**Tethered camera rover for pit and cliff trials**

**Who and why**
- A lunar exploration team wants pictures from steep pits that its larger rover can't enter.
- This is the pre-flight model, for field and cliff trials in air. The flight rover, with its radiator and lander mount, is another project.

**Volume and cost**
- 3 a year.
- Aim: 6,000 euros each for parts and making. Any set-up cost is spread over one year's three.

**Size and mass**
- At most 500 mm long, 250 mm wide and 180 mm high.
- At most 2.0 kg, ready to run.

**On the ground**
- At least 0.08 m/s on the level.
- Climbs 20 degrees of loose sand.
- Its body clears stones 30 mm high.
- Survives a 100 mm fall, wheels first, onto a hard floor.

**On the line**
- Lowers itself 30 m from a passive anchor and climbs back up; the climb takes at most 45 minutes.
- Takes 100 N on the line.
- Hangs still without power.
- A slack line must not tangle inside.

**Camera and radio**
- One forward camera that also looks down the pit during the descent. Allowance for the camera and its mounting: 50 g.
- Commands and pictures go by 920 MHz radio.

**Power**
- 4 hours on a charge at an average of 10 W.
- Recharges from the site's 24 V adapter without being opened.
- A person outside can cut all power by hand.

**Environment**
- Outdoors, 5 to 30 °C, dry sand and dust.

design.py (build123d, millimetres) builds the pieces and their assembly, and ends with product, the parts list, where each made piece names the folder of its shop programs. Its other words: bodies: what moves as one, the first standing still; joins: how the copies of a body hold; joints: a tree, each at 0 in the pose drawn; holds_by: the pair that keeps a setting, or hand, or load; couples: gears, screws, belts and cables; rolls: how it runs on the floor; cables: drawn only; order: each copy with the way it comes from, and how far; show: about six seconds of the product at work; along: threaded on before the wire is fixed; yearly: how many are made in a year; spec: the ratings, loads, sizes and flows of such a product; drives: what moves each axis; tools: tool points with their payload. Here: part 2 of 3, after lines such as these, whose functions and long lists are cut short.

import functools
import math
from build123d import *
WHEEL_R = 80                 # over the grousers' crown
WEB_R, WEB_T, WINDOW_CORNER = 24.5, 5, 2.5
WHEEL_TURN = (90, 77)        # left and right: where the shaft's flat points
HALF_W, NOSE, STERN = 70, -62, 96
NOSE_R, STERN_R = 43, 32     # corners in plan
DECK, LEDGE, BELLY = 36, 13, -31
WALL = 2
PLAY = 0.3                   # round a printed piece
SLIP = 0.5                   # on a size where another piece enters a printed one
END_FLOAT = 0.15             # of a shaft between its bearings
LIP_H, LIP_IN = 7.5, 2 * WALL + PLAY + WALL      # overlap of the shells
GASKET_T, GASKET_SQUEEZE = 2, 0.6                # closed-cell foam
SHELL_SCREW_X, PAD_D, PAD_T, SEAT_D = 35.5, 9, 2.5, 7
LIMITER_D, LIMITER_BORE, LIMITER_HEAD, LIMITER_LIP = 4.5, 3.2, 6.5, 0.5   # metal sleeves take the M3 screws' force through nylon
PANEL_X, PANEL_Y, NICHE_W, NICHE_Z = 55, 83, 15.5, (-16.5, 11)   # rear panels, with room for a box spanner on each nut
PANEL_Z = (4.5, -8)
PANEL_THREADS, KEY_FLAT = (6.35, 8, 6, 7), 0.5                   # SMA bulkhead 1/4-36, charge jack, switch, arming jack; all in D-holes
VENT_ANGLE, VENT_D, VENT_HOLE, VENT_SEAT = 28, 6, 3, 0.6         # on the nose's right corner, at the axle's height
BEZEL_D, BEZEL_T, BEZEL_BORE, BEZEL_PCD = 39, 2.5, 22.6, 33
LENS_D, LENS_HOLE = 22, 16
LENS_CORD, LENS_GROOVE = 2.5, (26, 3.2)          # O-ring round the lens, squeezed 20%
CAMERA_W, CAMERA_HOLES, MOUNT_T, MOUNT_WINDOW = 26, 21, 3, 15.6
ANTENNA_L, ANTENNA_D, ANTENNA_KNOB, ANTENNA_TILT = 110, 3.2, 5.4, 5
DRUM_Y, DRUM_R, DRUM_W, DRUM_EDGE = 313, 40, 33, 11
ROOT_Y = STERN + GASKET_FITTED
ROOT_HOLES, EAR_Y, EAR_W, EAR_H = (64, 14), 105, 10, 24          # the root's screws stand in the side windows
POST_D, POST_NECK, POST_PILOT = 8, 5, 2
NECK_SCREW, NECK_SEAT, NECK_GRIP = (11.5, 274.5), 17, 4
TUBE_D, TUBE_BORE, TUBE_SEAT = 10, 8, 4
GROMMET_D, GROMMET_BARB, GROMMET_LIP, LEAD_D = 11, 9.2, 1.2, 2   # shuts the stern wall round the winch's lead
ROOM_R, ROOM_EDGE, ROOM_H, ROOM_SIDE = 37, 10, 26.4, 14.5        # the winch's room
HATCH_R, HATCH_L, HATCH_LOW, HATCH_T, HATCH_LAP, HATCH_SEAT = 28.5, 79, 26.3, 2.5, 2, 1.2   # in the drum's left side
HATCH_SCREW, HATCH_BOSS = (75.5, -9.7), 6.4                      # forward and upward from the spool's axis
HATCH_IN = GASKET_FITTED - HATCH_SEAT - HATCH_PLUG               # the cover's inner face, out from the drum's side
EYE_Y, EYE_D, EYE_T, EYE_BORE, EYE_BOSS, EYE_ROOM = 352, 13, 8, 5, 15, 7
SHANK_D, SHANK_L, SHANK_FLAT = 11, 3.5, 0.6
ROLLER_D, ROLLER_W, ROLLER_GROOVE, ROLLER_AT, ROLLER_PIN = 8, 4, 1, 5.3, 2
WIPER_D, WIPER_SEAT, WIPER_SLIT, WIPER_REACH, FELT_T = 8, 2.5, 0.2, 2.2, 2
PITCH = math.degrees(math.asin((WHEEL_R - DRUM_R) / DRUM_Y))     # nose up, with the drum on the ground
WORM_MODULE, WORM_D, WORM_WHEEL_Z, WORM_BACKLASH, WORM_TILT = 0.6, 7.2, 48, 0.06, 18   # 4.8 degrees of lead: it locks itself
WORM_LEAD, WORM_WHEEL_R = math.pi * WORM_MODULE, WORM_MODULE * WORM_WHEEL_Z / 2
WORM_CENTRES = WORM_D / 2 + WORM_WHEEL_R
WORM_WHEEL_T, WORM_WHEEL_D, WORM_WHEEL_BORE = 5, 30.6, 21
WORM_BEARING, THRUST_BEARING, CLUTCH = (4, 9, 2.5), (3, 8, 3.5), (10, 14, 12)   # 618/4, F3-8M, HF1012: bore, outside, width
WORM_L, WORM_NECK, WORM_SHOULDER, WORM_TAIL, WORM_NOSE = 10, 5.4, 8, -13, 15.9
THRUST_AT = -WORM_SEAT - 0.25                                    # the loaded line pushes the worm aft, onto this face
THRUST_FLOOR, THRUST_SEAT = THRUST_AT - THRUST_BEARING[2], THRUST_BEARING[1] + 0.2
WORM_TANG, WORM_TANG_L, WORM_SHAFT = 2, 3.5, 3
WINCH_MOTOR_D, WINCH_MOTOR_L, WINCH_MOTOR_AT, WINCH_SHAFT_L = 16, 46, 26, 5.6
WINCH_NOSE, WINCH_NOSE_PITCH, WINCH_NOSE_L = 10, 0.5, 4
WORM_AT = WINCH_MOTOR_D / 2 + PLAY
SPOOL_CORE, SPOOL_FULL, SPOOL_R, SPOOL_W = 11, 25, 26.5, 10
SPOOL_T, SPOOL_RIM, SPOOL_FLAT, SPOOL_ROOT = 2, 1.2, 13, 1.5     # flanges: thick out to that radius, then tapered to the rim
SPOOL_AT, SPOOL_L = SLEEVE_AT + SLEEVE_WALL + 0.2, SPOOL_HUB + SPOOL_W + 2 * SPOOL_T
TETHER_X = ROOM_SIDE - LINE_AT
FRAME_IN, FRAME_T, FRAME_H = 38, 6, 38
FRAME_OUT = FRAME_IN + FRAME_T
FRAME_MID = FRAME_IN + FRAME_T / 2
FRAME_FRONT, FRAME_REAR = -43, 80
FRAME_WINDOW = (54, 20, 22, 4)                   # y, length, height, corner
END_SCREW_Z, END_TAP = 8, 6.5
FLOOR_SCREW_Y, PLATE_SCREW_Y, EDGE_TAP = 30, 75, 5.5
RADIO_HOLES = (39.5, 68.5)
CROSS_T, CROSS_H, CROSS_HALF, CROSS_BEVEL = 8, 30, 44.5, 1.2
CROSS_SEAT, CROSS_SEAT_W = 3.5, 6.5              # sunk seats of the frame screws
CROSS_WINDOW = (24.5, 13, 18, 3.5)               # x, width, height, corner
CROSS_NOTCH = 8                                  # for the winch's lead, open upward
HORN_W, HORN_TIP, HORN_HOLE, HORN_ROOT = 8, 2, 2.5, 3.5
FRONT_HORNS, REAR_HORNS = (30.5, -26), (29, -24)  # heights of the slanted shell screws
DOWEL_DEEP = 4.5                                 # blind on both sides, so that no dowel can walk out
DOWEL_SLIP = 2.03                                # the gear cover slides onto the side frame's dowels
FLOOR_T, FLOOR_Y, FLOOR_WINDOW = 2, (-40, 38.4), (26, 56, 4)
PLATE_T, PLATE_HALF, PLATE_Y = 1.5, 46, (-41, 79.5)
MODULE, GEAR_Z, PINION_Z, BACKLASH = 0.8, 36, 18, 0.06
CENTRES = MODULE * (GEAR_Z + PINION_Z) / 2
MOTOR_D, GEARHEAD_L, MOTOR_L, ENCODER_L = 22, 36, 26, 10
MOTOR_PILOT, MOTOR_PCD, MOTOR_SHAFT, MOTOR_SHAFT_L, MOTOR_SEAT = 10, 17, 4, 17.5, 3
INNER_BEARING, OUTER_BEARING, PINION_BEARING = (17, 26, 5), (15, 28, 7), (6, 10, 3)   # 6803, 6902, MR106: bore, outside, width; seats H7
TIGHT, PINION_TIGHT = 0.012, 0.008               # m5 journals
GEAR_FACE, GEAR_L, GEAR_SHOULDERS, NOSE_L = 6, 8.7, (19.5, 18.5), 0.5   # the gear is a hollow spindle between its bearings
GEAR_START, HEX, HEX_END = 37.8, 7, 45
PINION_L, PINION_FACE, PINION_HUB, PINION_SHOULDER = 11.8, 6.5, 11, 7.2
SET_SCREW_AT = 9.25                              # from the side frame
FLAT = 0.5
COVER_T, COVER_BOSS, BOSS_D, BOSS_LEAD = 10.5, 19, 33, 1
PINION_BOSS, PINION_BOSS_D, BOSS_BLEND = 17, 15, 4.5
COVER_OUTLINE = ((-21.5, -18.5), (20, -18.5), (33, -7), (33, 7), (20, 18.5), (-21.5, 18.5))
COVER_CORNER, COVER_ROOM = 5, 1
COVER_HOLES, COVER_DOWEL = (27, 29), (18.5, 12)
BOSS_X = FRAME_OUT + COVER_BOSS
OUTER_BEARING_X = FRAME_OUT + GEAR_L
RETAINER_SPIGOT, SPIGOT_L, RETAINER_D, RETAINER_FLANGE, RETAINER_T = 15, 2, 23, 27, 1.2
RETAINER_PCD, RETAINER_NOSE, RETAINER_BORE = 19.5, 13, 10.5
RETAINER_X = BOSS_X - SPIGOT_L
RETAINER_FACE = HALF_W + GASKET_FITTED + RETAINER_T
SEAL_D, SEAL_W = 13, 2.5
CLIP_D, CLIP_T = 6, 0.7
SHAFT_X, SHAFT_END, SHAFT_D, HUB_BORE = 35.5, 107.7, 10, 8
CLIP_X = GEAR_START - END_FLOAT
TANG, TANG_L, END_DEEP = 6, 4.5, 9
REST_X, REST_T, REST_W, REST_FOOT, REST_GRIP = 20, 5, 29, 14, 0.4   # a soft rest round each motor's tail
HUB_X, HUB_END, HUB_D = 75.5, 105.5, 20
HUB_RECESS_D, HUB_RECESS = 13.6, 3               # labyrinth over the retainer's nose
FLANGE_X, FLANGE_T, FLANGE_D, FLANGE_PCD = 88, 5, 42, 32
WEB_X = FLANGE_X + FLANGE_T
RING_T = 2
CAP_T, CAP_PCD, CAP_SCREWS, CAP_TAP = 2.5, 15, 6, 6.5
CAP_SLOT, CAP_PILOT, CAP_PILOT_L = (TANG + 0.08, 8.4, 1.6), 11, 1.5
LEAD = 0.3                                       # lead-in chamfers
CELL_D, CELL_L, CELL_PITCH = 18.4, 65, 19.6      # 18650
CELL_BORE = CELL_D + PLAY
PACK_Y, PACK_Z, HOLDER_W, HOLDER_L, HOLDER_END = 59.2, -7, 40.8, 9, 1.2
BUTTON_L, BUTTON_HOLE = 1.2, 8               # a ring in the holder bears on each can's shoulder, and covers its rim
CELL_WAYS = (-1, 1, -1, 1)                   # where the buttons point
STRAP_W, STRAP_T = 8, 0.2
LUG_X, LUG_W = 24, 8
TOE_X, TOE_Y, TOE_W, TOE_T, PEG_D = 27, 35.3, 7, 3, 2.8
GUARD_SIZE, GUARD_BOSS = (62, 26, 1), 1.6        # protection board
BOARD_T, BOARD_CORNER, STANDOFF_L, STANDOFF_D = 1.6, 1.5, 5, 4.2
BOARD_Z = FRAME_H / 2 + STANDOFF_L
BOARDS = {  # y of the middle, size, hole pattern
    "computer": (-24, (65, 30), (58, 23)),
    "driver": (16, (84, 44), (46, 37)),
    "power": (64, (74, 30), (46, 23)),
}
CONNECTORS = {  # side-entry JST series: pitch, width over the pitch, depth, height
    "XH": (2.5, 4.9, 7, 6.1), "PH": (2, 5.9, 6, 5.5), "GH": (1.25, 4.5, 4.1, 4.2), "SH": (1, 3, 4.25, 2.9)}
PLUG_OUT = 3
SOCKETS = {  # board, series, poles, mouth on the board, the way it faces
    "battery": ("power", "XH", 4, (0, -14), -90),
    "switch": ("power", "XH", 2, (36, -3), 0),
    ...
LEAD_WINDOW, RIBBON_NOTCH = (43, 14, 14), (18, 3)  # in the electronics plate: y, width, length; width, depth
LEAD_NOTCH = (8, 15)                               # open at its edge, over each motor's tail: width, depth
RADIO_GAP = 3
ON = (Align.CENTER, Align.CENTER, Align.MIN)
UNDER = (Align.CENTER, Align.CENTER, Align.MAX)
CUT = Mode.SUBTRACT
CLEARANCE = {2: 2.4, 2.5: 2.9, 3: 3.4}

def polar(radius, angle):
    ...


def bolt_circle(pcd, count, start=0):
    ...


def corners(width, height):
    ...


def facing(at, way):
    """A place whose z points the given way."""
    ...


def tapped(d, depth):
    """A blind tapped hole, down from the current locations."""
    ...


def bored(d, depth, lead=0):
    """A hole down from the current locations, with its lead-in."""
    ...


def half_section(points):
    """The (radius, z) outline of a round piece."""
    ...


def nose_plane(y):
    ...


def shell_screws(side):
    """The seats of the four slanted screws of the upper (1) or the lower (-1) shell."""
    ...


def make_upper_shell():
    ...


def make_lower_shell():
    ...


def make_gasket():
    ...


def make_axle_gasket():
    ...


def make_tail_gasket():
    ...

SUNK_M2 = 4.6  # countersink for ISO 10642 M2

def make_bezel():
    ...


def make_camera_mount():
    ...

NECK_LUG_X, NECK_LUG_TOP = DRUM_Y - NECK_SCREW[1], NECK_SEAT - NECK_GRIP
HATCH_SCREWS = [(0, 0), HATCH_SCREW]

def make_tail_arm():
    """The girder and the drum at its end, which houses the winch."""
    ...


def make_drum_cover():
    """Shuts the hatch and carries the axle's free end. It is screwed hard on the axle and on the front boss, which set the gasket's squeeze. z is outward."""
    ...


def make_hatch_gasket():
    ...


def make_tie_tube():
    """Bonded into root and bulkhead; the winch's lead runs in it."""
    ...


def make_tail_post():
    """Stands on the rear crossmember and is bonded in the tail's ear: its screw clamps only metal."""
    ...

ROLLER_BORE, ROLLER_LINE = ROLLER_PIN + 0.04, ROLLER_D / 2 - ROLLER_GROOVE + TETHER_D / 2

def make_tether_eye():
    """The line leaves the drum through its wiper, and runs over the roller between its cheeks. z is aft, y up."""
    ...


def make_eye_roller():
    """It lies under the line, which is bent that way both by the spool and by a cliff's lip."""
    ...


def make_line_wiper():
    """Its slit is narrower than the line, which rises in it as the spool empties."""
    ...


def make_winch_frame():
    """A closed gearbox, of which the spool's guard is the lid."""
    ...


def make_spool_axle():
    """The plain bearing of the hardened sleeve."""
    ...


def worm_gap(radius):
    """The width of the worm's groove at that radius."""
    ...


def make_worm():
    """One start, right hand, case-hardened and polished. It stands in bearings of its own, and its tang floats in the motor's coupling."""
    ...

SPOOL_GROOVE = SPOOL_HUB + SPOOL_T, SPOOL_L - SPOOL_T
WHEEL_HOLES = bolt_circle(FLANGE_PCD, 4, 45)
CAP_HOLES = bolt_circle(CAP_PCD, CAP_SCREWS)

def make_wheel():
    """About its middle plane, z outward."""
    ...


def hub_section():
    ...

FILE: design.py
def make_hub():
    outside, inside = hub_section()
    with BuildPart() as hub:
        revolve(half_section(outside + inside))
        with Locations(*[(x, y, WEB_X - HUB_X) for x, y in WHEEL_HOLES]):
            bored(3, FLANGE_T)
        with Locations(*[(x, y, HUB_END - HUB_X) for x, y in CAP_HOLES]):
            tapped(2.5, CAP_TAP)
    return hub.part


def wheel_ring_outline():
    with BuildSketch() as outline:
        Circle(FLANGE_D / 2)
        Circle(HUB_D / 2 + 0.2, mode=CUT)
        with Locations(*WHEEL_HOLES):
            Circle(CLEARANCE[3] / 2, mode=CUT)
    return outline.sketch


def make_wheel_ring():
    with BuildPart() as ring:
        extrude(wheel_ring_outline(), RING_T)
    return ring.part


CAP_SECTION = [(0, -CAP_PILOT_L), (CAP_PILOT / 2 - LEAD, -CAP_PILOT_L), (CAP_PILOT / 2 - 0.015, LEAD - CAP_PILOT_L), (CAP_PILOT / 2 - 0.015, 0), (HUB_D / 2, 0),
               (HUB_D / 2, CAP_T - 0.2), (HUB_D / 2 - 0.2, CAP_T), (0, CAP_T)]


def cap_slot():
    with BuildSketch() as slot:
        RectangleRounded(*CAP_SLOT)
    return slot.sketch


def make_drive_cap():
    """Takes the torque from the shaft's two flats to the hub, in which its pilot centres it."""
    with BuildPart() as cap:
        revolve(half_section(CAP_SECTION))
        extrude(cap_slot(), CAP_T, both=True, mode=CUT)
        chamfer(cap.faces().sort_by(Axis.Z)[0].inner_wires()[0].edges(), LEAD)
        with Locations(*[(x, y, CAP_T) for x, y in CAP_HOLES]):
            bored(2.7, CAP_T)
    return cap.part


# ================================================================ drive
MOTOR_HOLES = bolt_circle(MOTOR_PCD, 3)
RETAINER_HOLES = bolt_circle(RETAINER_PCD, 3, 30)
COVER_DOWELS = [COVER_DOWEL, (-COVER_DOWEL[0], -COVER_DOWEL[1])]
HUB_SEAT_X = HUB_X + HUB_RECESS
JOURNAL_D, HUB_JOURNAL_D, SHAFT_HEX = SHAFT_D - 0.02, HUB_BORE - 0.02, HEX - 0.05


def shaft_section(stock=0):
    """z is the station along the axle; stock is left on the two journals, for grinding."""
    r, hub, tip, groove = JOURNAL_D / 2 + stock, HUB_JOURNAL_D / 2 + stock, SHAFT_HEX / 2, CLIP_X - CLIP_T - 0.05
    corner = HUB_BORE / 2 - 0.05
    return [(0, SHAFT_X), (tip - 0.5, SHAFT_X), (tip, SHAFT_X + 0.5), (tip, groove), (CLIP_D / 2, groove), (CLIP_D / 2, CLIP_X), (tip, CLIP_X), (tip, CLIP_X + 0.5), (corner, CLIP_X + 1.5),
            (corner, HEX_END), (r - LEAD - stock, HEX_END), (r, HEX_END + LEAD + stock), (r, HUB_SEAT_X - 1), (r - LEAD - stock, HUB_SEAT_X), (hub, HUB_SEAT_X),
            (hub, SHAFT_END - LEAD - stock), (hub - LEAD - stock, SHAFT_END), (0, SHAFT_END)]


def hexagon(across):
    with BuildSketch() as outline:
        RegularPolygon(across / 2, 6, major_radius=False)
    return outline.sketch


def make_wheel_shaft():
    """Plugs into the gear: the journal takes the wheel's load, the hexagon its torque."""
    with BuildPart() as shaft:
        revolve(half_section(shaft_section()))
        with BuildSketch(Plane.XY.offset(CLIP_X)):
            Circle(SHAFT_D / 2)
            add(hexagon(SHAFT_HEX), mode=CUT)
        extrude(amount=HEX_END - CLIP_X, mode=CUT)
        with BuildSketch(Plane.XZ):
            for s in (-1, 1):
                Polygon(*[(s * x, SHAFT_END - z) for x, z in ((TANG / 2 - LEAD, 0), (TANG / 2, LEAD), (TANG / 2, TANG_L), (SHAFT_D, TANG_L), (SHAFT_D, 0))[::s]], align=None)
        extrude(amount=SHAFT_D, both=True, mode=CUT)
        with Locations((0, 0, SHAFT_END)):
            tapped(4, END_DEEP)
    return shaft.part


def retainer_section():
    """z from the end of its spigot."""
    spigot, body, flange, nose, seat, bore = RETAINER_SPIGOT / 2 - 0.015, RETAINER_D / 2, RETAINER_FLANGE / 2, RETAINER_NOSE / 2, SEAL_D / 2, RETAINER_BORE / 2
    f1, end = RETAINER_FACE - RETAINER_X, HUB_SEAT_X - 0.5 - RETAINER_X
    f0 = f1 - RETAINER_T
    outside = [(spigot - LEAD, 0), (spigot, LEAD), (spigot, SPIGOT_L), (body - LEAD, SPIGOT_L), (body, SPIGOT_L + LEAD), (body, f0), (flange, f0), (flange, f1 - LEAD), (flange - LEAD, f1),
               (nose, f1), (nose, end - LEAD), (nose - LEAD, end)]
    inside = [(bore, end), (bore, SEAL_W), (seat, SEAL_W), (seat, 0.4), (seat + 0.2, 0)]
    return outside, inside


def make_seal_retainer():
    """Seats on the gear cover, and passes clear through the shell."""
    outside, inside = retainer_section()
    with BuildPart() as retainer:
        revolve(half_section(outside + inside))
        with Locations(*[(x, y, RETAINER_FACE - RETAINER_X) for x, y in RETAINER_HOLES]):
            bored(CLEARANCE[2], RETAINER_FACE - BOSS_X, (SUNK_M2 - CLEARANCE[2]) / 2)
    return retainer.part


def tip_radius(teeth):
    return MODULE * (teeth + 2) / 2


def tooth_gaps(teeth):
    """The gaps of a 20 degree involute wheel that has a tooth on +x."""
    pitch, alpha = MODULE * teeth / 2, math.radians(20)
    base, root, tip = pitch * math.cos(alpha), pitch - 1.25 * MODULE, tip_radius(teeth) + 0.1
    involute = lambda a: math.tan(a) - a
    angle = lambda r: math.degrees((math.pi * MODULE / 2 + BACKLASH) / (2 * pitch) - involute(alpha) + involute(math.acos(min(base / r, 1))))
    start = max(base, root + 0.2)
    flank = [polar(r, angle(r)) for r in (start, (start + tip) / 2, tip)]
    foot = polar(root, angle(start))
    other = lambda p: (p[0], -p[1])
    with BuildSketch() as gap:
        with BuildLine():
            Polyline(other(flank[0]), other(foot), foot, flank[0])
            ThreePointArc(*flank)
            Line(flank[-1], other(flank[-1]))
            ThreePointArc(*map(other, flank))
        make_face()
    with BuildSketch() as gaps:
        with PolarLocations(0, teeth, 180 / teeth):
            add(gap.sketch)
    return gaps.sketch


def gear_section():
    """z from the side frame's outer face."""
    inner, outer, tip, bore = (INNER_BEARING[0] + TIGHT) / 2, (OUTER_BEARING[0] + TIGHT) / 2, tip_radius(GEAR_Z), SHAFT_D / 2
    nose, hub = (d / 2 for d in GEAR_SHOULDERS)
    start, floor, face, end = GEAR_START - FRAME_OUT, HEX_END - FRAME_OUT, NOSE_L + GEAR_FACE, GEAR_L + OUTER_BEARING[2]
    outside = [(inner - 0.5, start), (inner, start + 0.5), (inner, 0), (nose, 0), (nose, NOSE_L), (tip - LEAD, NOSE_L), (tip, NOSE_L + LEAD),
               (tip, face), (hub, face), (hub, GEAR_L), (outer, GEAR_L), (outer, end - 0.5), (outer - 0.5, end)]
    return outside, [(bore + 0.5, end), (bore, end - 0.5), (bore, floor), (HEX / 2 + LEAD, floor), (HEX / 2, floor - LEAD), (HEX / 2, start)]


def pinion_section():
    """Its journal runs in the cover, so that the gearhead's bearing doesn't carry the mesh alone."""
    tip, hub, shoulder, journal, bore = tip_radius(PINION_Z), PINION_HUB / 2, PINION_SHOULDER / 2, (PINION_BEARING[0] + PINION_TIGHT) / 2, MOTOR_SHAFT / 2
    end = PINION_L + PINION_BEARING[2]
    outside = [(tip, 0), (tip, PINION_FACE - LEAD), (tip - LEAD, PINION_FACE), (hub, PINION_FACE), (hub, PINION_L - 2 * LEAD), (hub - LEAD, PINION_L - LEAD),
               (shoulder, PINION_L - LEAD), (shoulder, PINION_L), (journal, PINION_L), (journal, end - LEAD), (journal - LEAD, end)]
    return outside, [(bore, end), (bore, LEAD), (bore + LEAD, 0)]


def make_gear():
    outside, inside = gear_section()
    with BuildPart() as gear:
        revolve(half_section(outside + inside))
        extrude(tooth_gaps(GEAR_Z), GEAR_L, dir=(0, 0, 1), mode=CUT)
        extrude(hexagon(HEX), GEAR_L, both=True, mode=CUT)
    return gear.part


def make_pinion():
    outside, inside = pinion_section()
    with BuildPart() as pinion:
        revolve(half_section(outside + inside))
        extrude(tooth_gaps(PINION_Z), PINION_L, dir=(0, 0, 1), mode=CUT)
        with Locations(facing((PINION_HUB / 2, 0, SET_SCREW_AT - NOSE_L), (1, 0, 0))):
            bored(3, PINION_HUB / 2)
    return pinion.part


def lip_bore(bore, outside):
    """Inside a shoulder that touches only a bearing's outer ring."""
    return outside - round((outside - bore) / 2 * 0.8, 1)


def cover_outline():
    with BuildSketch() as outline:
        Polygon(*COVER_OUTLINE, align=None)
        fillet(outline.vertices(), COVER_CORNER)
    return outline.sketch


def cover_pocket():
    """Room for gear and pinion."""
    with BuildSketch() as pocket:
        Circle(tip_radius(GEAR_Z) + COVER_ROOM)
        with Locations((CENTRES, 0)):
            Circle(tip_radius(PINION_Z) + COVER_ROOM)
    return pocket.sketch


def cover_bosses():
    with BuildSketch() as bosses:
        Circle(BOSS_D / 2)
        with Locations((CENTRES, 0)):
            Circle(PINION_BOSS_D / 2)
        fillet(bosses.vertices().filter_by(lambda v: abs(v.Y) > 1), BOSS_BLEND)
    return bosses.sketch


POCKET_DEEP, PINION_ROOM = GEAR_L - NOSE_L, (PINION_HUB + COVER_ROOM, NOSE_L + PINION_L)
COVER_SEATS = [  # x, bearing, depths of the mouth and of the floor that stops its outer ring
    (0, OUTER_BEARING, POCKET_DEEP, GEAR_L + OUTER_BEARING[2] + END_FLOAT),
    (CENTRES, PINION_BEARING, PINION_ROOM[1], PINION_ROOM[1] + PINION_BEARING[2] + END_FLOAT)]
SEAT_RELIEF = 0.4


def make_gear_cover():
    with BuildPart() as cover:
        extrude(cover_outline(), COVER_T)
        extrude(cover_bosses(), PINION_BOSS)
        Cylinder(BOSS_D / 2, COVER_BOSS, align=ON)
        chamfer(cover.faces().sort_by(Axis.Z)[-1].edges(), BOSS_LEAD)
        extrude(cover_pocket(), POCKET_DEEP, mode=CUT)
        with Locations((CENTRES, 0)):
            Cylinder(PINION_ROOM[0] / 2, PINION_ROOM[1], align=ON, mode=CUT)
        for x, (bore, outside, _), mouth, floor in COVER_SEATS:
            with Locations(facing((x, 0, mouth), (0, 0, -1))):
                bored(outside, floor - mouth, 0.4)
                bored(lip_bore(bore, outside), floor - mouth + SEAT_RELIEF)
        with Locations((0, 0, COVER_BOSS)):
            bored(RETAINER_SPIGOT, COVER_BOSS, LEAD)
            with Locations(*RETAINER_HOLES):
                bored(2, COVER_BOSS - GEAR_L)
        with Locations(*[(x, y, COVER_T) for x, y in corners(*COVER_HOLES)]):
            bored(CLEARANCE[3], COVER_T)
        with Locations(*[facing((x, y, 0), (0, 0, -1)) for x, y in COVER_DOWELS]):
            bored(DOWEL_SLIP, DOWEL_DEEP, 0.2)
    return cover.part


def make_motor_rest():
    """Soft, so that it steadies the motor's tail between floor and electronics plate and leaves the pilot to locate it."""
    shoulder = (REST_W - REST_FOOT) / 2
    with BuildPart() as rest:
        with BuildSketch() as outline:
            Rectangle(REST_W, FRAME_H)
            chamfer(outline.vertices(), shoulder)
            Circle((MOTOR_D - REST_GRIP) / 2, mode=CUT)
        extrude(amount=REST_T)
    return rest.part


# ================================================================ frame
MOTOR_STATIONS = [(s * CENTRES, 0) for s in (-1, 1)]
FRAME_MOTOR_HOLES = [(s * (CENTRES + x), y) for s in (-1, 1) for x, y in MOTOR_HOLES]
FRAME_END_HOLES = [((y, z, FRAME_T / 2), (s, 0, 0)) for y, s in ((FRAME_FRONT, -1), (FRAME_REAR, 1)) for z in (-END_SCREW_Z, END_SCREW_Z)]
FRAME_DOWELS = [((y, 0, FRAME_T / 2), (s, 0, 0)) for y, s in ((FRAME_FRONT, -1), (FRAME_REAR, 1))]
FRAME_EDGE_HOLES = [((y, s * FRAME_H / 2, FRAME_T / 2), (0, s, 0)) for y in (-FLOOR_SCREW_Y, FLOOR_SCREW_Y, PLATE_SCREW_Y) for s in (-1, 1)]


def side_frame_outline():
    y, length, height, corner = FRAME_WINDOW
    with BuildSketch() as outline:
        with Locations(((FRAME_FRONT + FRAME_REAR) / 2, 0)):
            Rectangle(FRAME_REAR - FRAME_FRONT, FRAME_H)
        chamfer(outline.vertices(), 1)
        with Locations((y, 0)):
            RectangleRounded(length, height, corner, mode=CUT)
    return outline.sketch


def make_side_frame():
    """The same on both sides, turned over. Each side uses one of its two motor stations."""
    with BuildPart() as frame:
        extrude(side_frame_outline(), FRAME_T)
        with Locations((0, 0, FRAME_T)):
            bored(*INNER_BEARING[1:], 0.4)
            bored(lip_bore(*INNER_BEARING[:2]), FRAME_T)
            with Locations(*MOTOR_STATIONS):
                bored(MOTOR_PILOT, FRAME_T, 0.4)
            with Locations(*FRAME_MOTOR_HOLES):
                bored(CLEARANCE[2], FRAME_T)
                bored(4.2, MOTOR_SEAT)
            with Locations(*corners(*COVER_HOLES)):
                bored(3, FRAME_T)
            with Locations(*COVER_DOWELS):
                bored(2, DOWEL_DEEP, 0.2)
            with Locations(*[(y, 0) for y in RADIO_HOLES]):
                bored(2.5, FRAME_T)
        with Locations(*[facing((x, y, 0), (0, 0, -1)) for x, y in MOTOR_STATIONS]):
            bored(MOTOR_PILOT, FRAME_T, 0.4)
        with Locations(*[facing(*hole) for hole in FRAME_END_HOLES]):
            tapped(3, END_TAP)
        with Locations(*[facing(*hole) for hole in FRAME_DOWELS]):
            bored(3, DOWEL_DEEP)
        with Locations(*[facing(*hole) for hole in FRAME_EDGE_HOLES]):
            tapped(3, EDGE_TAP)
    return frame.part


CROSS_SCREWS = corners(2 * FRAME_MID, 2 * END_SCREW_Z)
CROSS_DOWELS = [(s * FRAME_MID, 0) for s in (-1, 1)]
LUG_HOLES = [((s * LUG_X, CROSS_H / 2, CROSS_T / 2), (0, 1, 0)) for s in (-1, 1)]
CROSS_WINDOWS = [(s * CROSS_WINDOW[0], 0) for s in (-1, 1)]


def horn_holes(horns):
    return [((s * SHELL_SCREW_X, z, CROSS_T - HORN_HOLE), (0, math.copysign(1, z), 1)) for z in horns for s in (-1, 1)]


def crossmember_outline(horns, windows=(), notch=0):
    top, bottom = horns[0] + HORN_TIP, horns[1] - HORN_TIP
    with BuildSketch() as outline:
        Rectangle(2 * CROSS_HALF, CROSS_H)
        with Locations(*[(s * SHELL_SCREW_X, (top + bottom) / 2) for s in (-1, 1)]):
            Rectangle(HORN_W, top - bottom)
        fillet(outline.vertices().filter_by(lambda v: abs(abs(v.Y) - CROSS_H / 2) < 0.01 and abs(v.X) < CROSS_HALF - 0.01), HORN_ROOT)
        if windows:
            with Locations(*windows):
                RectangleRounded(*CROSS_WINDOW[1:], mode=CUT)
        if notch:
            with Locations((0, CROSS_H / 2)):
                SlotCenterToCenter(CROSS_H, notch, rotation=90, mode=CUT)
    return outline.sketch


def crossmember(horns, windows=(), notch=0):
    """What both crossmembers have: seats for the frame screws, dowel holes, and ends and four horns bevelled for the shells. z is outward."""
    with BuildPart() as member:
        extrude(crossmember_outline(horns, windows, notch), CROSS_T)
        chamfer(member.edges().filter_by(Axis.Y).group_by(Axis.Z)[-1].filter_by(lambda e: abs(e.center().X) > CROSS_HALF - 0.01), CROSS_BEVEL)
        tips = [e for e in member.edges().filter_by(Axis.X).group_by(Axis.Z)[-1] if abs(e.center().Y) > CROSS_H / 2 + HORN_ROOT]
        chamfer(tips, HORN_TIP + HORN_HOLE)
        with BuildSketch(Plane.XY.offset(CROSS_T)):
            with Locations(*[(x + math.copysign(CROSS_SEAT_W / 2, x), y) for x, y in CROSS_SCREWS]):
                SlotCenterToCenter(CROSS_SEAT_W, CROSS_SEAT_W)
        extrude(amount=-CROSS_SEAT, mode=CUT)
        with Locations(*[(x, y, CROSS_T) for x, y in CROSS_SCREWS]):
            bored(CLEARANCE[3], CROSS_T)
        with Locations(*[facing((x, y, 0), (0, 0, -1)) for x, y in CROSS_DOWELS]):
            bored(3, DOWEL_DEEP, LEAD)
        with Locations(*[facing(*hole) for hole in horn_holes(horns)]):
            bored(3, 1.25 * CROSS_T)
    return member.part


def make_front_crossmember():
    with BuildPart() as member:
        add(crossmember(FRONT_HORNS, CROSS_WINDOWS))
        with Locations(facing((0, 0, 0), (0, 0, -1))):
            bored(LENS_HOLE, CROSS_T, LEAD)
        with Locations(*[(x, y, CROSS_T) for x, y in corners(CAMERA_HOLES, CAMERA_HOLES)]):
            bored(2, CROSS_T)
    return member.part


def make_rear_crossmember():
    with BuildPart() as member:
        add(crossmember(REAR_HORNS, notch=CROSS_NOTCH))
        with Locations(*[(x, y, CROSS_T) for x, y in corners(*ROOT_HOLES)]):
            bored(POST_NECK, POST_PILOT + 0.2, LEAD)
            bored(3, CROSS_T)
        with Locations(*[facing(*hole) for hole in LUG_HOLES]):
            tapped(3, END_TAP)
    return member.part


FLOOR_SCREWS = corners(2 * FRAME_MID, 2 * FLOOR_SCREW_Y)
PLATE_SCREWS = [(s * FRAME_MID, y) for y in (-FLOOR_SCREW_Y, PLATE_SCREW_Y) for s in (-1, 1)]
STANDOFFS = [(x, middle + y) for middle, _, pattern in BOARDS.values() for x, y in corners(*pattern)]


def floor_plate_outline():
    with BuildSketch() as outline:
        with Locations((0, sum(FLOOR_Y) / 2)):
            RectangleRounded(2 * PLATE_HALF, FLOOR_Y[1] - FLOOR_Y[0], 3)
        RectangleRounded(*FLOOR_WINDOW, mode=CUT)
        with Locations(*FLOOR_SCREWS):
            Circle(CLEARANCE[3] / 2, mode=CUT)
        with Locations((-TOE_X, TOE_Y), (TOE_X, TOE_Y)):
            Circle((PEG_D + 0.4) / 2, mode=CUT)
    return outline.sketch


def make_floor_plate():
    with BuildPart() as plate:
        extrude(floor_plate_outline(), FLOOR_T)
    return plate.part


def electronics_plate_outline(standoff_hole=STANDOFF_D):
    with BuildSketch() as outline:
        with Locations((0, sum(PLATE_Y) / 2)):
            RectangleRounded(2 * PLATE_HALF, PLATE_Y[1] - PLATE_Y[0], 3)
        with Locations((0, PLATE_Y[0])):
            RectangleRounded(RIBBON_NOTCH[0], 2 * RIBBON_NOTCH[1], 2, mode=CUT)
        with Locations((0, LEAD_WINDOW[0])):
            RectangleRounded(*LEAD_WINDOW[1:], 3, mode=CUT)
        with Locations(*[(-s * PLATE_HALF, s * CENTRES) for s in (-1, 1)]):
            RectangleRounded(2 * LEAD_NOTCH[1], LEAD_NOTCH[0], 3, mode=CUT)
        with Locations(*PLATE_SCREWS):
            Circle(CLEARANCE[3] / 2, mode=CUT)
        with Locations(*STANDOFFS):
            Circle(standoff_hole / 2, mode=CUT)
    return outline.sketch


def make_electronics_plate():
    with BuildPart() as plate:
        extrude(electronics_plate_outline(), PLATE_T)
    return plate.part


# ================================================================ battery and boards
CELLS = [(PACK_Y + y, PACK_Z + z) for y, z in corners(CELL_PITCH, CELL_PITCH)]
PACK_TOP = PACK_Z + HOLDER_W / 2
GUARD_Z = PACK_TOP + GUARD_BOSS
GUARD_TOP = GUARD_Z + GUARD_SIZE[2]

def cell_holder(side):
    """Takes the ends of four 18650 cells; a lug lies on the rear crossmember, a toe is pegged into the floor plate,
    and a post under the electronics plate keeps the toe from lifting. Drawn on the right, with the rings of that side."""
    end, front = CELL_L / 2, PACK_Y - HOLDER_W / 2
    with BuildPart() as holder:
        with BuildSketch(Plane.YZ.offset(end - HOLDER_L)):
            with Locations((PACK_Y, PACK_Z)):
                RectangleRounded(HOLDER_W, HOLDER_W, 4)
        extrude(amount=HOLDER_L + HOLDER_END)
        with Locations((LUG_X, FRAME_REAR - 6, CROSS_H / 2)):
            Box(LUG_W, CROSS_T + 6, PAD_T, align=(Align.CENTER, Align.MIN, Align.MIN))
        with Locations((LUG_X, FRAME_REAR - 6, PACK_TOP - 2)):
            Box(LUG_W, front + HOLDER_W - FRAME_REAR + 6, CROSS_H / 2 - PACK_TOP + 2, align=(Align.CENTER, Align.MIN, Align.MIN))
        with Locations((TOE_X, front + 4, PACK_TOP - 1)):
            Box(TOE_W, 4, FRAME_H / 2 - PLAY - PACK_TOP + 1, align=ON)
        with Locations((TOE_X, PACK_Y, PACK_TOP)):
            Cylinder(3, GUARD_BOSS, align=ON)
        with Locations((TOE_X, front + 1, -FRAME_H / 2)):
            Box(TOE_W, front + 1 - TOE_Y + 2.5, TOE_T, align=(Align.CENTER, Align.MAX, Align.MIN))
        with Locations((TOE_X, TOE_Y, -FRAME_H / 2)):
            Cylinder(PEG_D / 2, FLOOR_T, align=UNDER)
            with Locations((0, 0, -FLOOR_T)):
                Cone(PEG_D / 2 - 0.5, PEG_D / 2, 0.8, align=UNDER)
        for (y, z), button in zip(CELLS, CELL_WAYS):
            with Locations(facing((end - HOLDER_L, y, z), (-1, 0, 0))):
                bored(CELL_BORE, HOLDER_L - (BUTTON_L if button == side else 0), SLIP / 2)
                bored(BUTTON_HOLE, HOLDER_L)
        with BuildSketch(Plane.YZ.offset(end)):
            with Locations((PACK_Y, PACK_Z)):
                RectangleRounded(CELL_PITCH + STRAP_W + 1, CELL_PITCH + STRAP_W + 1, 1)
                RectangleRounded(CELL_PITCH - STRAP_W - 1, CELL_PITCH - STRAP_W - 1, 1, mode=CUT)
        extrude(amount=HOLDER_END, mode=CUT)
        with Locations((LUG_X, FRAME_REAR + CROSS_T / 2, CROSS_H / 2 + PAD_T)):
            bored(LIMITER_D, PAD_T)
        with Locations((TOE_X, PACK_Y, GUARD_Z)):
            bored(1.7, 6.2)
    return holder.part


def make_right_cell_holder():
    with BuildPart() as holder:
        add(cell_holder(1))
    return holder.part


def make_left_cell_holder():
    with BuildPart() as holder:
        add(mirror(cell_holder(-1), Plane.YZ, mode=Mode.PRIVATE))
    return holder.part


def board_outline(name):
    _, size, pattern = BOARDS[name]
    with BuildSketch() as outline:
        RectangleRounded(*size, BOARD_CORNER)
        with Locations(*corners(*pattern)):
            Circle(2.7 / 2, mode=CUT)
    return outline.sketch


def make_power_board():
    with BuildPart() as board:
        extrude(board_outline("power"), BOARD_T)
    return board.part


def make_driver_board():
    with BuildPart() as board:
        extrude(board_outline("driver"), BOARD_T)
    return board.part


# ================================================================ bought parts
def hex_socket(top, across, depth):
    with Locations((0, 0, top)):
        add(Solid.extrude(Face(Wire.make_polygon(bolt_circle(across / math.cos(math.pi / 6), 6))), (0, 0, -depth)), mode=CUT)


def screw_shank(d, length):
    return [(0, -length), (0.38 * d, -length), (d / 2, -length + 0.12 * d), (d / 2, 0)]


@functools.cache
def cap_screw(d, length):
    head, key = {2: (3.8, 1.5), 2.5: (4.5, 2), 3: (5.5, 2.5), 4: (7, 3)}[d]
    with BuildPart() as screw:
        revolve(half_section(screw_shank(d, length) + [(head / 2, 0), (head / 2, 0.9 * d), (head / 2 - 0.08 * d, d), (0, d)]))
        hex_socket(d, key, 0.55 * d)
    return screw.part


@functools.cache
def button_screw(d, length):
    head, high, key = {2: (4, 1.6, 1.3), 2.2: (4.2, 1.8, 1.3), 2.5: (4.7, 1.4, 1.5), 3: (5.7, 1.65, 2)}[d]
    with BuildPart() as screw:
        with BuildSketch(Plane.XZ):
            with BuildLine():
                Polyline((0.25 * head, high), (0, high), *screw_shank(d, length), (head / 2, 0), (head / 2, 0.15 * high))
                RadiusArc((head / 2, 0.15 * high), (0.25 * head, high), -head / 2)
            make_face()
        revolve()
        hex_socket(high, key, 0.6 * high)
    return screw.part


@functools.cache
def sunk_screw(d, length):
    with BuildPart() as screw:
        revolve(half_section(screw_shank(d, length)[:-1] + [(d / 2, -0.62 * d), (1.12 * d, 0), (0, 0)]))
        hex_socket(0, 1.3, 0.8)
    return screw.part


def set_screw(d, length):
    with BuildPart() as screw:
        revolve(half_section(screw_shank(d, length) + [(0, 0)]))
        hex_socket(0, d / 2, min(1.5, length / 2))
    return screw.part


def nut(d, across, high):
    with BuildPart() as part:
        extrude(hexagon(across), high)
        Cylinder(d / 2, high, align=ON, mode=CUT)
    return part.part


def ring(bore, outside, high, z=0):
    with BuildPart() as part:
        with Locations((0, 0, z)):
            Cylinder(outside / 2, high, align=ON)
            if bore:
                Cylinder(bore / 2, high, align=ON, mode=CUT)
    return part.part


def turned(*points):
    with BuildPart() as part:
        revolve(half_section(points))
    return part.part


def dowel(d, length):
    return turned((0, 0), (0.4 * d, 0), (d / 2, 0.1 * d), (d / 2, length - 0.1 * d), (0.4 * d, length), (0, length))


def o_ring(bore, cord):
    with BuildPart() as part:
        Torus((bore + cord) / 2, cord / 2)
    return part.part


def e_clip(d, outside):
    throat, mouth = 0.43 * d, 0.6 * d
    with BuildPart() as clip:
        with BuildSketch():
            Circle(outside / 2)
            Circle(d / 2, mode=CUT)
            Polygon((0, throat), (-d / 3, throat), (-d - 1, mouth), (-d - 1, -mouth), (-d / 3, -throat), (0, -throat), align=None, mode=CUT)
        extrude(amount=CLIP_T)
    return clip.part


def circlip(d, wide):
    """An external ring with two lugs."""
    with BuildPart() as clip:
        with BuildSketch():
            Circle(d / 2 + wide)
            with Locations(*[(d / 2 + wide, s * wide) for s in (-1, 1)]):
                Circle(0.7 * wide)
            Circle(d / 2, mode=CUT)
            Rectangle(d + wide, wide / 2, align=(Align.MIN, Align.CENTER), mode=CUT)
        extrude(amount=CLIP_T)
    return clip.part


def inner_ring(bore, outside, wide):
    r, race = bore / 2, bore / 2 + 0.16 * (outside - bore)
    return turned((r + 0.2, 0), (race, 0), (race, wide), (r + 0.2, wide), (r, wide - 0.2), (r, 0.2))


def outer_ring(bore, outside, wide):
    r, race = outside / 2, bore / 2 + 0.16 * (outside - bore) + 0.2
    return turned((race, 0), (r - 0.3, 0), (r, 0.3), (r, wide - 0.3), (r - 0.3, wide), (race, wide))


def limiter(length):
    """A headed compression limiter, under the face at z = 0."""
    bore, r, head = LIMITER_BORE / 2, LIMITER_D / 2, LIMITER_HEAD / 2
    return turned((bore, -length), (r - 0.2, -length), (r, 0.3 - length), (r, 0), (head, 0), (head, LIMITER_LIP), (bore, LIMITER_LIP))


def gearmotor():
    """Planetary gearhead, brushless motor and encoder, behind the face at z = 0."""
    r, motor, encoder = MOTOR_D / 2, -GEARHEAD_L, -GEARHEAD_L - MOTOR_L
    end = encoder - ENCODER_L
    groove = lambda z: [(r, z - 0.8), (r - 0.6, z - 0.5), (r - 0.6, z + 0.5), (r, z + 0.8)]
    with BuildPart() as unit:
        revolve(half_section([(0, end), (r - 1.5, end), (r - 0.5, end + 1), (r - 0.5, encoder), (r, encoder), *groove(motor), (r, -0.4), (r - 0.4, 0),
                              (MOTOR_PILOT / 2 - 0.01, 0), (MOTOR_PILOT / 2 - 0.01, 1.7), (MOTOR_PILOT / 2 - LEAD, 2), (0, 2)]))
        with Locations((0, 0, 2)):
            bored(MOTOR_SHAFT + 0.06, 10)
        with Locations(*MOTOR_HOLES):
            bored(2, 4)
    return unit.part


def gearmotor_shaft(d, inside, length, flat):
    r = d / 2 - 0.005
    with BuildPart() as shaft:
        revolve(half_section([(0, -inside), (r, -inside), (r, length - LEAD), (r - LEAD, length), (0, length)]))
        with Locations((d - FLAT, 0, length)):
            Box(d, d, flat, align=UNDER, mode=CUT)
    return shaft.part


def winch_motor():
    """Planetary gearhead with a threaded nose, brushed motor and encoder, behind the shoulder at z = 0."""
    r, nose, reach = WINCH_MOTOR_D / 2, WINCH_NOSE / 2, WINCH_NOSE_L
    with BuildPart() as unit:
        revolve(half_section([(0, -WINCH_MOTOR_L), (r - 0.5, -WINCH_MOTOR_L), (r, 0.5 - WINCH_MOTOR_L), (r, 0), (nose, 0), (nose, reach - LEAD), (nose - LEAD, reach), (0, reach)]))
        with Locations((0, 0, reach)):
            bored(WORM_SHAFT + 0.06, 2 * reach)
    return unit.part


def worm_wheel_gap(z):
    """The section at that height of what the worm sweeps out of its wheel, as both turn."""
    reach = WORM_D / 2 + 1.25 * WORM_MODULE
    root, tip = WORM_CENTRES - math.sqrt(reach ** 2 - z ** 2), WORM_WHEEL_D / 2 + 0.1

    def flank(r, side):
        swept = []
        for angle in range(-120, 121):
            x, y = polar(r, angle / 4)
            off = math.hypot(WORM_CENTRES - x, z)
            if off < reach + 1e-6:
                along = y - WORM_LEAD * math.atan2(z, WORM_CENTRES - x) / math.tau - side * (WORM_LEAD + WORM_BACKLASH - worm_gap(off)) / 2
                swept.append(side * (angle / 4 - math.degrees(along / WORM_WHEEL_R)))
        return (*polar(r, side * max(swept)), z)
    left, right = ([flank(root + (tip - root) * share, side) for share in (0, 0.15, 0.4, 0.7, 1)] for side in (-1, 1))
    return Face(Wire([Edge.make_spline(left), Edge.make_line(left[-1], right[-1]), Edge.make_spline(right[::-1]), Edge.make_line(right[0], left[0])]))


def worm_wheel():
    """Throated, so that it meets the worm along lines; about its middle plane."""
    with BuildPart() as wheel:
        with BuildSketch(Plane.XZ):
            with Locations((WORM_WHEEL_BORE / 2, 0)):
                Rectangle((WORM_WHEEL_D - WORM_WHEEL_BORE) / 2, WORM_WHEEL_T, align=(Align.MIN, Align.CENTER))
            with Locations((WORM_CENTRES, 0)):
                Circle(WORM_D / 2 - WORM_MODULE, mode=CUT)
        revolve()
        gap = loft([worm_wheel_gap(share * WORM_WHEEL_T) for share in (-0.52, -0.26, 0, 0.26, 0.52)], mode=Mode.PRIVATE)
        with PolarLocations(0, WORM_WHEEL_Z, 180 / WORM_WHEEL_Z):
            add(gap, mode=CUT)
    return wheel.part


def grommet():
    """About the middle of the wall; it is pushed in from outside."""
    bore, groove, lip, barb, inner, outer = LEAD_D / 2, TUBE_BORE / 2, GROMMET_D / 2, GROMMET_BARB / 2, WALL / 2, WALL / 2 + GROMMET_LIP
    return turned((bore, outer), (lip - 0.6, outer), (lip, outer - 0.6), (lip, inner), (groove, inner), (groove, -inner), (barb, -inner), (groove - 1, -outer - 1), (bore, -outer - 1))


def wound_line():
    with BuildPart() as line:
        add(ring(2 * SPOOL_CORE, 2 * SPOOL_FULL, SPOOL_W, SPOOL_GROOVE[0]))
        fillet(line.edges().filter_by(GeomType.CIRCLE).filter_by(lambda e: e.radius < SPOOL_FULL - 1), SPOOL_ROOT)
    return line.part


def blocks(base, *boxes):
    """A bought module: its outline, with the parts on it as (centre of the foot, size)."""
    with BuildPart() as module:
        if base:
            extrude(*base, dir=(0, 0, 1))
        for at, size in boxes:
            with Locations(at):
                Box(*size, align=ON)
    return module.part


def drilled_board(size, holes, d):
    with BuildSketch() as outline:
        RectangleRounded(*size, BOARD_CORNER)
        with Locations(*holes):
            Circle(d / 2, mode=CUT)
    return outline.sketch


def connector_size(series, poles):
    pitch, over, depth, high = CONNECTORS[series]
    return pitch * (poles - 1) + over, depth, high


def plug_nose(series, poles, grip=0):
    """The plug's body and its key, as far as they enter the socket; the mouth is at x = 0."""
    wide, depth, high = connector_size(series, poles)
    reach = depth - 1.2
    return [((-reach / 2, 0, 0.7), (reach, wide - 2 + grip, high - 1.5)), ((-reach / 2, 0, 1), (reach, 1.4, high - 1))]


@functools.cache
def socket(series, poles):
    wide, depth, high = connector_size(series, poles)
    with BuildPart() as part:
        Box(depth, wide, high, align=(Align.MAX, Align.CENTER, Align.MIN))
        add(blocks(None, *plug_nose(series, poles)), mode=CUT)
    return part.part


@functools.cache
def plug(series, poles):
    wide, _, high = connector_size(series, poles)
    return blocks(None, *plug_nose(series, poles, 0.04), ((PLUG_OUT / 2, 0, 0.7), (PLUG_OUT, wide - 1, high - 1.5)))


def lens_element(radius, back, rim, crown):
    with BuildPart() as glass:
        with BuildSketch(Plane.XZ):
            with BuildLine():
                Polyline((0, crown), (0, back), (radius, back), (radius, rim))
                TangentArc((0, crown), (radius, rim), tangent=(1, 0))
            make_face()
        revolve()
    return glass.part


def antenna():
    with BuildPart() as whip:
        revolve(half_section([(0, 5), (3.175, 5), (3.175, 0), (4.5, 0), (4.5, 8), (3.8, 9), (3.8, 17), (0, 17)]))
        with Locations(Pos(0, 0, 17) * Rot(-ANTENNA_TILT, 0, 0)):
            Sphere(3.5)
            Cylinder(ANTENNA_D / 2, ANTENNA_L, align=ON)
            with Locations((0, 0, ANTENNA_L)):
                Sphere(ANTENNA_KNOB / 2)
    return whip.part


def panel_bush(d, out):
    """The threaded bush of a part that is mounted from behind its panel, with the flat that keeps it from turning."""
    with Locations((0, 0, -WALL)):
        Cylinder(d / 2, WALL + out, align=ON)
    with Locations((0, d / 2 - KEY_FLAT, -WALL)):
        Box(d, d, WALL + out, align=(Align.CENTER, Align.MIN, Align.MIN), mode=CUT)


def solder_tags(z):
    with Locations((-TAG_AT, 0, z), (TAG_AT, 0, z)):
        Box(0.6, 2, 4, align=UNDER)


TAG_AT, JACK_L, ARMING_BORE, ARMING_DEEP = 2.2, 9, 4.5, 8


def antenna_jack():
    with BuildPart() as jack:
        panel_bush(PANEL_THREADS[0], 7)
        extrude(Pos(0, 0, -WALL) * hexagon(8), 2, dir=(0, 0, -1))
        with Locations((0, 0, -WALL)):
            Cylinder(1.6, 9, align=UNDER)
    return jack.part


def toggle_switch():
    with BuildPart() as switch:
        panel_bush(PANEL_THREADS[2], 5)
        add(blocks(None, ((0, 0, -WALL - 10), (13, 8, 10)), *[((x, 0, -WALL - 14), (0.8, 2, 4)) for x in (-3, 3)]))
        with Locations(Pos(0, 0, 4) * Rot(-10, 0, 0)):
            Cone(1, 1.3, 9, align=ON)
    return switch.part


def charge_jack():
    """For a 5.5 x 2.1 barrel plug."""
    with BuildPart() as jack:
        panel_bush(PANEL_THREADS[1], 3)
        with Locations((0, 0, -WALL)):
            Cylinder(5, JACK_L - WALL, align=UNDER)
        solder_tags(-JACK_L)
        with Locations((0, 0, 3)):
            bored(5.6, 9)
        with Locations((0, 0, -6)):
            Cylinder(1, 7.5, align=ON)
    return jack.part


def arming_jack():
    """Its keyed bore is too small for the charger's plug."""
    with BuildPart() as jack:
        panel_bush(PANEL_THREADS[3], 3)
        with Locations((0, 0, -WALL)):
            Cylinder(4.5, JACK_L - WALL, align=UNDER)
        solder_tags(-JACK_L)
        with Locations((0, 0, 3)):
            bored(ARMING_BORE, ARMING_DEEP)
            with Locations((0, -ARMING_BORE / 2)):
                Box(1.1, 1, ARMING_DEEP, align=UNDER, mode=CUT)
    return jack.part


def arming_plug():
    """Its waisted grip stands clear of the shell and the switch. z from the jack's mouth."""
    nose = ARMING_BORE / 2
    with BuildPart() as part:
        revolve(half_section([(0, -ARMING_DEEP), (nose - 0.4, -ARMING_DEEP), (nose, 0.5 - ARMING_DEEP), (nose, 0), (3.2, 0), (3.2, 12), (4.5, 14), (3.5, 17), (3.5, 22), (5.5, 25), (5.5, 27), (4.5, 28), (0, 28)]))
        with Locations((0, -nose)):
            Box(1, 0.9, ARMING_DEEP - 1, align=UNDER)
    return part.part


def tether_ring():
    """The welded ring on the line's end, hanging under z = 0."""
    with BuildPart() as part:
        with Locations((0, 0, -4.5)):
            Torus(3.7, 0.8, rotation=(90, 0, 0))
    return part.part


# ================================================================ places
CHASSIS = Pos(0, 0, WHEEL_R) * Rot(-PITCH, 0, 0)
# left and right drive: z outward along the axle, x toward its own motor, y up
DRIVES = [Plane((0, 0, 0), (0, s, 0), (s, 0, 0)).location for s in (-1, 1)]
# the drum's hatch and the winch: z toward the left, x forward
HATCH = Plane((-DRUM_W / 2, DRUM_Y, 0), (0, -1, 0), (-1, 0, 0)).location
WINCH = HATCH * Pos(0, 0, -DRUM_W / 2 - ROOM_SIDE) * Rot(0, 0, WORM_TILT)
WORM = Plane((0, -WORM_CENTRES, WORM_AT), (0, 1, 0), (1, 0, 0)).location  # in the winch
EYE = Plane((TETHER_X, EYE_Y, 0), (-1, 0, 0), (0, 1, 0)).location
NECK_SEATS = [Pos(s * NECK_SCREW[0], NECK_SCREW[1], NECK_SEAT) for s in (-1, 1)]
VENT = Pos(HALF_W - NOSE_R, NOSE + NOSE_R) * Rot(0, 0, -VENT_ANGLE) * facing((NOSE_R, 0, 0), (1, 0, 0))
PANELS = [Plane((x, PANEL_Y, z), (-1, 0, 0), (0, 1, 0)).location for x in (-PANEL_X, PANEL_X) for z in PANEL_Z]


def point(*at):
    return [round(v, 3) for v in (CHASSIS * Pos(*at)).position]


def way(*along):
    return [round(v, 5) for v in (Rot(-PITCH, 0, 0) * Pos(*Vector(*along).normalized())).position]


def pinion_turn(turn):
    return 90 - GEAR_Z / PINION_Z * (turn % (360 / GEAR_Z))


ROLLER = EYE * facing((0, 0, ROLLER_AT), (1, 0, 0))
TETHER_HANGS = (CHASSIS * ROLLER).position + (0, ROLLER_LINE, 0)  # where the line falls from the roller
RING_DROP = 7.5


def socket_place(name):
    board, _, _, (x, y), angle = SOCKETS[name]
    return Pos(x, BOARDS[board][0] + y, BOARD_Z + BOARD_T) * Rot(0, 0, angle)


def sockets_of(series, poles):
    return [CHASSIS * socket_place(name) for name, row in SOCKETS.items() if row[1:3] == (series, poles)]


if __name__ == "__main__":
    flip = Rot(180, 0, 0)
    drives = [CHASSIS * d for d in DRIVES]
    shafts = [d * Rot(0, 0, turn) for d, turn in zip(drives, WHEEL_TURN)]
    motors = [d * Pos(CENTRES, 0, FRAME_IN) for d in drives]
    pinions = [m * Rot(0, 0, pinion_turn(turn)) for m, turn in zip(motors, WHEEL_TURN)]
    frames = [CHASSIS * Plane((s * FRAME_IN, 0, 0), (0, 1, 0), (s, 0, 0)).location for s in (-1, 1)]
    front = CHASSIS * nose_plane(FRAME_FRONT).location
    rear = CHASSIS * Plane((0, FRAME_REAR, 0), (-1, 0, 0), (0, 1, 0)).location
    nose = CHASSIS * nose_plane(NOSE + BEZEL_T).location
    camera = front * Pos(0, 0, -MOUNT_T)
    floor = CHASSIS * Pos(0, 0, -FRAME_H / 2 - FLOOR_T)
    plate = CHASSIS * Pos(0, 0, FRAME_H / 2)
    boards = {name: CHASSIS * Pos(0, row[0], BOARD_Z) for name, row in BOARDS.items()}
    radio = CHASSIS * Plane((-FRAME_OUT - RADIO_GAP, sum(RADIO_HOLES) / 2, 0), (0, -1, 0), (-1, 0, 0)).location
    radio_holes = [(s * (RADIO_HOLES[1] - RADIO_HOLES[0]) / 2, 0) for s in (-1, 1)]
    aerial, charge, switch, arming = (CHASSIS * p for p in PANELS)
    posts = [rear * Pos(x, y, CROSS_T) for x, y in corners(*ROOT_HOLES)]
    shell_seats = [CHASSIS * p for side in (1, -1) for p in shell_screws(side)]
    lug_seats = [rear * facing(*hole) * Pos(0, 0, PAD_T) for hole in LUG_HOLES]
    hatch, winch = CHASSIS * HATCH, CHASSIS * WINCH
    eye, worm_place, reel = CHASSIS * EYE, winch * WORM, winch * Pos(0, 0, SPOOL_AT)
    worm_seats = [worm_place * Pos(0, 0, z) for z in (-WORM_SHOULDER - WORM_BEARING[2], WORM_SHOULDER)]
    cells = [CHASSIS * facing((-s * CELL_L / 2, y, z), (s, 0, 0)) for (y, z), s in zip(CELLS, CELL_WAYS)]
    pack_end = lambda s, y, z, turn=0: CHASSIS * Plane((s * CELL_L / 2, y, z), (0, 1, 0), (s, 0, 0)).location * Rot(0, 0, turn)
    inner_seats, outer_seats = ([s * Pos(0, 0, x) for s in shafts] for x in (FRAME_OUT - INNER_BEARING[2], OUTER_BEARING_X))
    pinion_seats = [p * Pos(0, 0, FRAME_T + NOSE_L + PINION_L) for p in pinions]

    wheel, hub, wheel_ring, drive_cap, wheel_shaft = make_wheel(), make_hub(), make_wheel_ring(), make_drive_cap(), make_wheel_shaft()
    gear, pinion, gear_cover, retainer, axle_gasket = make_gear(), make_pinion(), make_gear_cover(), make_seal_retainer(), make_axle_gasket()
    side_frame, motor_rest, tail_post = make_side_frame(), make_motor_rest(), make_tail_post()
    motor, motor_shaft, clip, grub = gearmotor(), gearmotor_shaft(MOTOR_SHAFT, 8, MOTOR_SHAFT_L, 10), e_clip(CLIP_D, 12), set_screw(3, 4)
    rings = {size: (inner_ring(*size), outer_ring(*size)) for size in (INNER_BEARING, OUTER_BEARING, PINION_BEARING, WORM_BEARING)}
    washer, post_washer, insert = ring(4.3, 9, 0.8), ring(3.2, 7, 0.5), ring(2, 3, 4, -4)
    pad_limiter, neck_limiter, web_limiter = limiter(PAD_T), limiter(NECK_GRIP), ring(LIMITER_BORE, LIMITER_D, WEB_T)
    seal = turned((5, 0), (6.545, 0), (6.545, SEAL_W - LEAD), (6.3, SEAL_W), (6, SEAL_W), (6, 0.8), (5.5, 0.8), (5.5, SEAL_W), (5, SEAL_W))
    shaft_washer, housing_washer = ring(THRUST_BEARING[0], THRUST_BEARING[1] - 0.2, 1, -1), ring(THRUST_BEARING[0] + 0.2, THRUST_BEARING[1], THRUST_BEARING[2] - 1)
    frame_dowel, cover_dowel, standoff, radio_spacer = dowel(3, 8), dowel(2, 8), ring(2.5, STANDOFF_D, STANDOFF_L), ring(2.7, 5, RADIO_GAP)
    cell = turned((0, 0), (8.8, 0), (CELL_D / 2, 0.5), (CELL_D / 2, 63.3), (8.8, CELL_L - BUTTON_L), (3.3, CELL_L - BUTTON_L), (3.3, CELL_L), (0, CELL_L))
    link = blocks(None, ((0, 0, 0), (CELL_PITCH + STRAP_W, STRAP_W, STRAP_T)))
    tab = blocks(None, ((0, 0, 0), (STRAP_W, STRAP_W, STRAP_T)))
    guard = blocks((drilled_board(GUARD_SIZE[:2], [(-TOE_X, 0), (TOE_X, 0)], 2.4), GUARD_SIZE[2]), ((0, 0, -9.4), (4, 2, 9.4)),
                   *[((x, 5, 1), (5, 6, 1.2)) for x in (-14, -7, 7, 14)], ((12, -5, 1), (7, 5, 1.2)))
    computer = blocks((board_outline("computer"), BOARD_T), ((-4, 1, BOARD_T), (12, 12, 1.3)), ((12, 4, BOARD_T), (10, 10, 1.5)), ((-18, 7, BOARD_T), (12, 11, 1.4)),
                      ((0, -12.5, BOARD_T), (17, 4, 1.6)), ((30.5, 0, BOARD_T), (4, 8, 4)), ((-30.5, 0, BOARD_T), (4, 8, 4)))
    radio_module = blocks((drilled_board((35, 24), radio_holes, 2.7), 1), ((0, -3, 1), (20, 15, 2.5)), ((7, 9.5, 1), (8, 5, 3)), ((-4, 7.5, 1), (3, 3, 2.5)))
    camera_board = blocks((drilled_board((CAMERA_W, CAMERA_W), corners(CAMERA_HOLES, CAMERA_HOLES), 2.2), BOARD_T), ((0, 10.5, -1.6), (15, 4, 1.6)))
    lens_holder = turned((4, 0), (7.3, 0), (7.3, 9), (6, 9), (6, 3), (4, 3))
    lens = turned((0, 4), (6, 4), (6, 12), (9.5, 12.5), (LENS_D / 2, 14.5), (LENS_D / 2, 21), (10, 21), (9.6, 20), (7.6, 19.4), (7.2, 18.4), (4, 17.8), (4, 17.52), (4.5, 17.22), (4.5, 15), (0, 15))
    lens_glass = lens_element(4.5, 15, 17.2, 18.6)

    assembly = Compound(children=[
        CHASSIS * make_lower_shell(),  # Lower shell-1
        CHASSIS * make_upper_shell(),  # Upper shell-1
        CHASSIS * Pos(0, 0, LEDGE + LIP_H) * make_gasket(),  # Gasket-1
        *[p * pad_limiter for p in shell_seats + lug_seats],  # Limiter
        *[p * Pos(0, 0, LIMITER_LIP) * button_screw(3, 8) for p in shell_seats],  # Shell screw
        CHASSIS * VENT * ring(0, VENT_D, 0.3, -VENT_SEAT),  # Vent membrane-1
        nose * make_bezel(),  # Bezel-1
        nose * Pos(0, 0, LENS_CORD / 2 - LENS_GROOVE[1]) * o_ring(LENS_D, LENS_CORD),  # Lens O-ring-1
        *[nose * Pos(x, y) * insert for x, y in bolt_circle(BEZEL_PCD, 4, 45)],  # Insert
        *[nose * Pos(x, y, BEZEL_T - 0.06) * sunk_screw(2, 6) for x, y in bolt_circle(BEZEL_PCD, 4, 45)],  # Bezel screw
        camera * make_camera_mount(),  # Camera mount-1
        camera * Pos(0, 0, -BOARD_T) * camera_board,  # Camera board-1
        camera * lens_holder,  # Lens holder-1
        camera * lens,  # Lens-1
        camera * lens_glass,  # Lens glass-1
        *[camera * Pos(x, y, -BOARD_T) * flip * cap_screw(2, 10) for x, y in corners(CAMERA_HOLES, CAMERA_HOLES)],  # Camera screw
        CHASSIS * make_tail_arm(),  # Tail arm-1
        CHASSIS * facing((0, ROOT_Y, 0), (0, 1, 0)) * make_tie_tube(),  # Tie tube-1
        rear * Pos(0, 0, STERN - FRAME_REAR - GASKET_SQUEEZE / 2) * make_tail_gasket(),  # Tail gasket-1
        *[p * tail_post for p in posts],  # Tail post
        *[p * Pos(0, 0, EAR_Y - FRAME_REAR - CROSS_T) * post_washer for p in posts],  # Tail washer
        *[p * Pos(0, 0, EAR_Y - FRAME_REAR - CROSS_T + 0.5) * cap_screw(3, 25) for p in posts],  # Tail screw
        CHASSIS * facing((0, STERN - WALL / 2, 0), (0, 1, 0)) * grommet(),  # Grommet-1
        hatch * Pos(0, 0, -HATCH_SEAT - GASKET_SQUEEZE) * make_hatch_gasket(),  # Hatch gasket-1
        hatch * make_drum_cover(),  # Drum cover-1
        hatch * facing((NECK_LUG_X, NECK_LUG_TOP, NECK_SCREW[0] - DRUM_W / 2), (0, 1, 0)) * ring(3, 4, 5, -5),  # Neck insert-1
        hatch * Pos(*HATCH_SCREW, HATCH_IN) * insert,  # Hatch insert-1
        *[hatch * Pos(x, y, HATCH_IN + HATCH_T - 0.06) * sunk_screw(2, 6) for x, y in HATCH_SCREWS],  # Drum screw
        *[CHASSIS * p * neck_limiter for p in NECK_SEATS],  # Neck limiter
        *[CHASSIS * p * Pos(0, 0, LIMITER_LIP) * cap_screw(3, 10) for p in NECK_SEATS],  # Neck bolt
        eye * make_tether_eye(),  # Tether eye-1
        eye * Pos(0, 0, WIPER_SEAT - SHANK_L - FELT_T) * make_line_wiper(),  # Line wiper-1
        CHASSIS * ROLLER * make_eye_roller(),  # Eye roller-1
        CHASSIS * ROLLER * Pos(0, 0, -6) * dowel(ROLLER_PIN, 12),  # Roller pin-1
        winch * make_winch_frame(),  # Winch frame-1
        winch * make_spool_axle(),  # Spool axle-1
        worm_place * Pos(0, 0, THRUST_FLOOR) * housing_washer,  # Thrust bearing housing washer-1
        worm_place * Pos(0, 0, THRUST_AT) * shaft_washer,  # Thrust bearing shaft washer-1
        *[p * rings[WORM_BEARING][0] for p in worm_seats],  # Worm bearing inner ring
        *[p * rings[WORM_BEARING][1] for p in worm_seats],  # Worm bearing outer ring
        worm_place * make_worm(),  # Worm-1
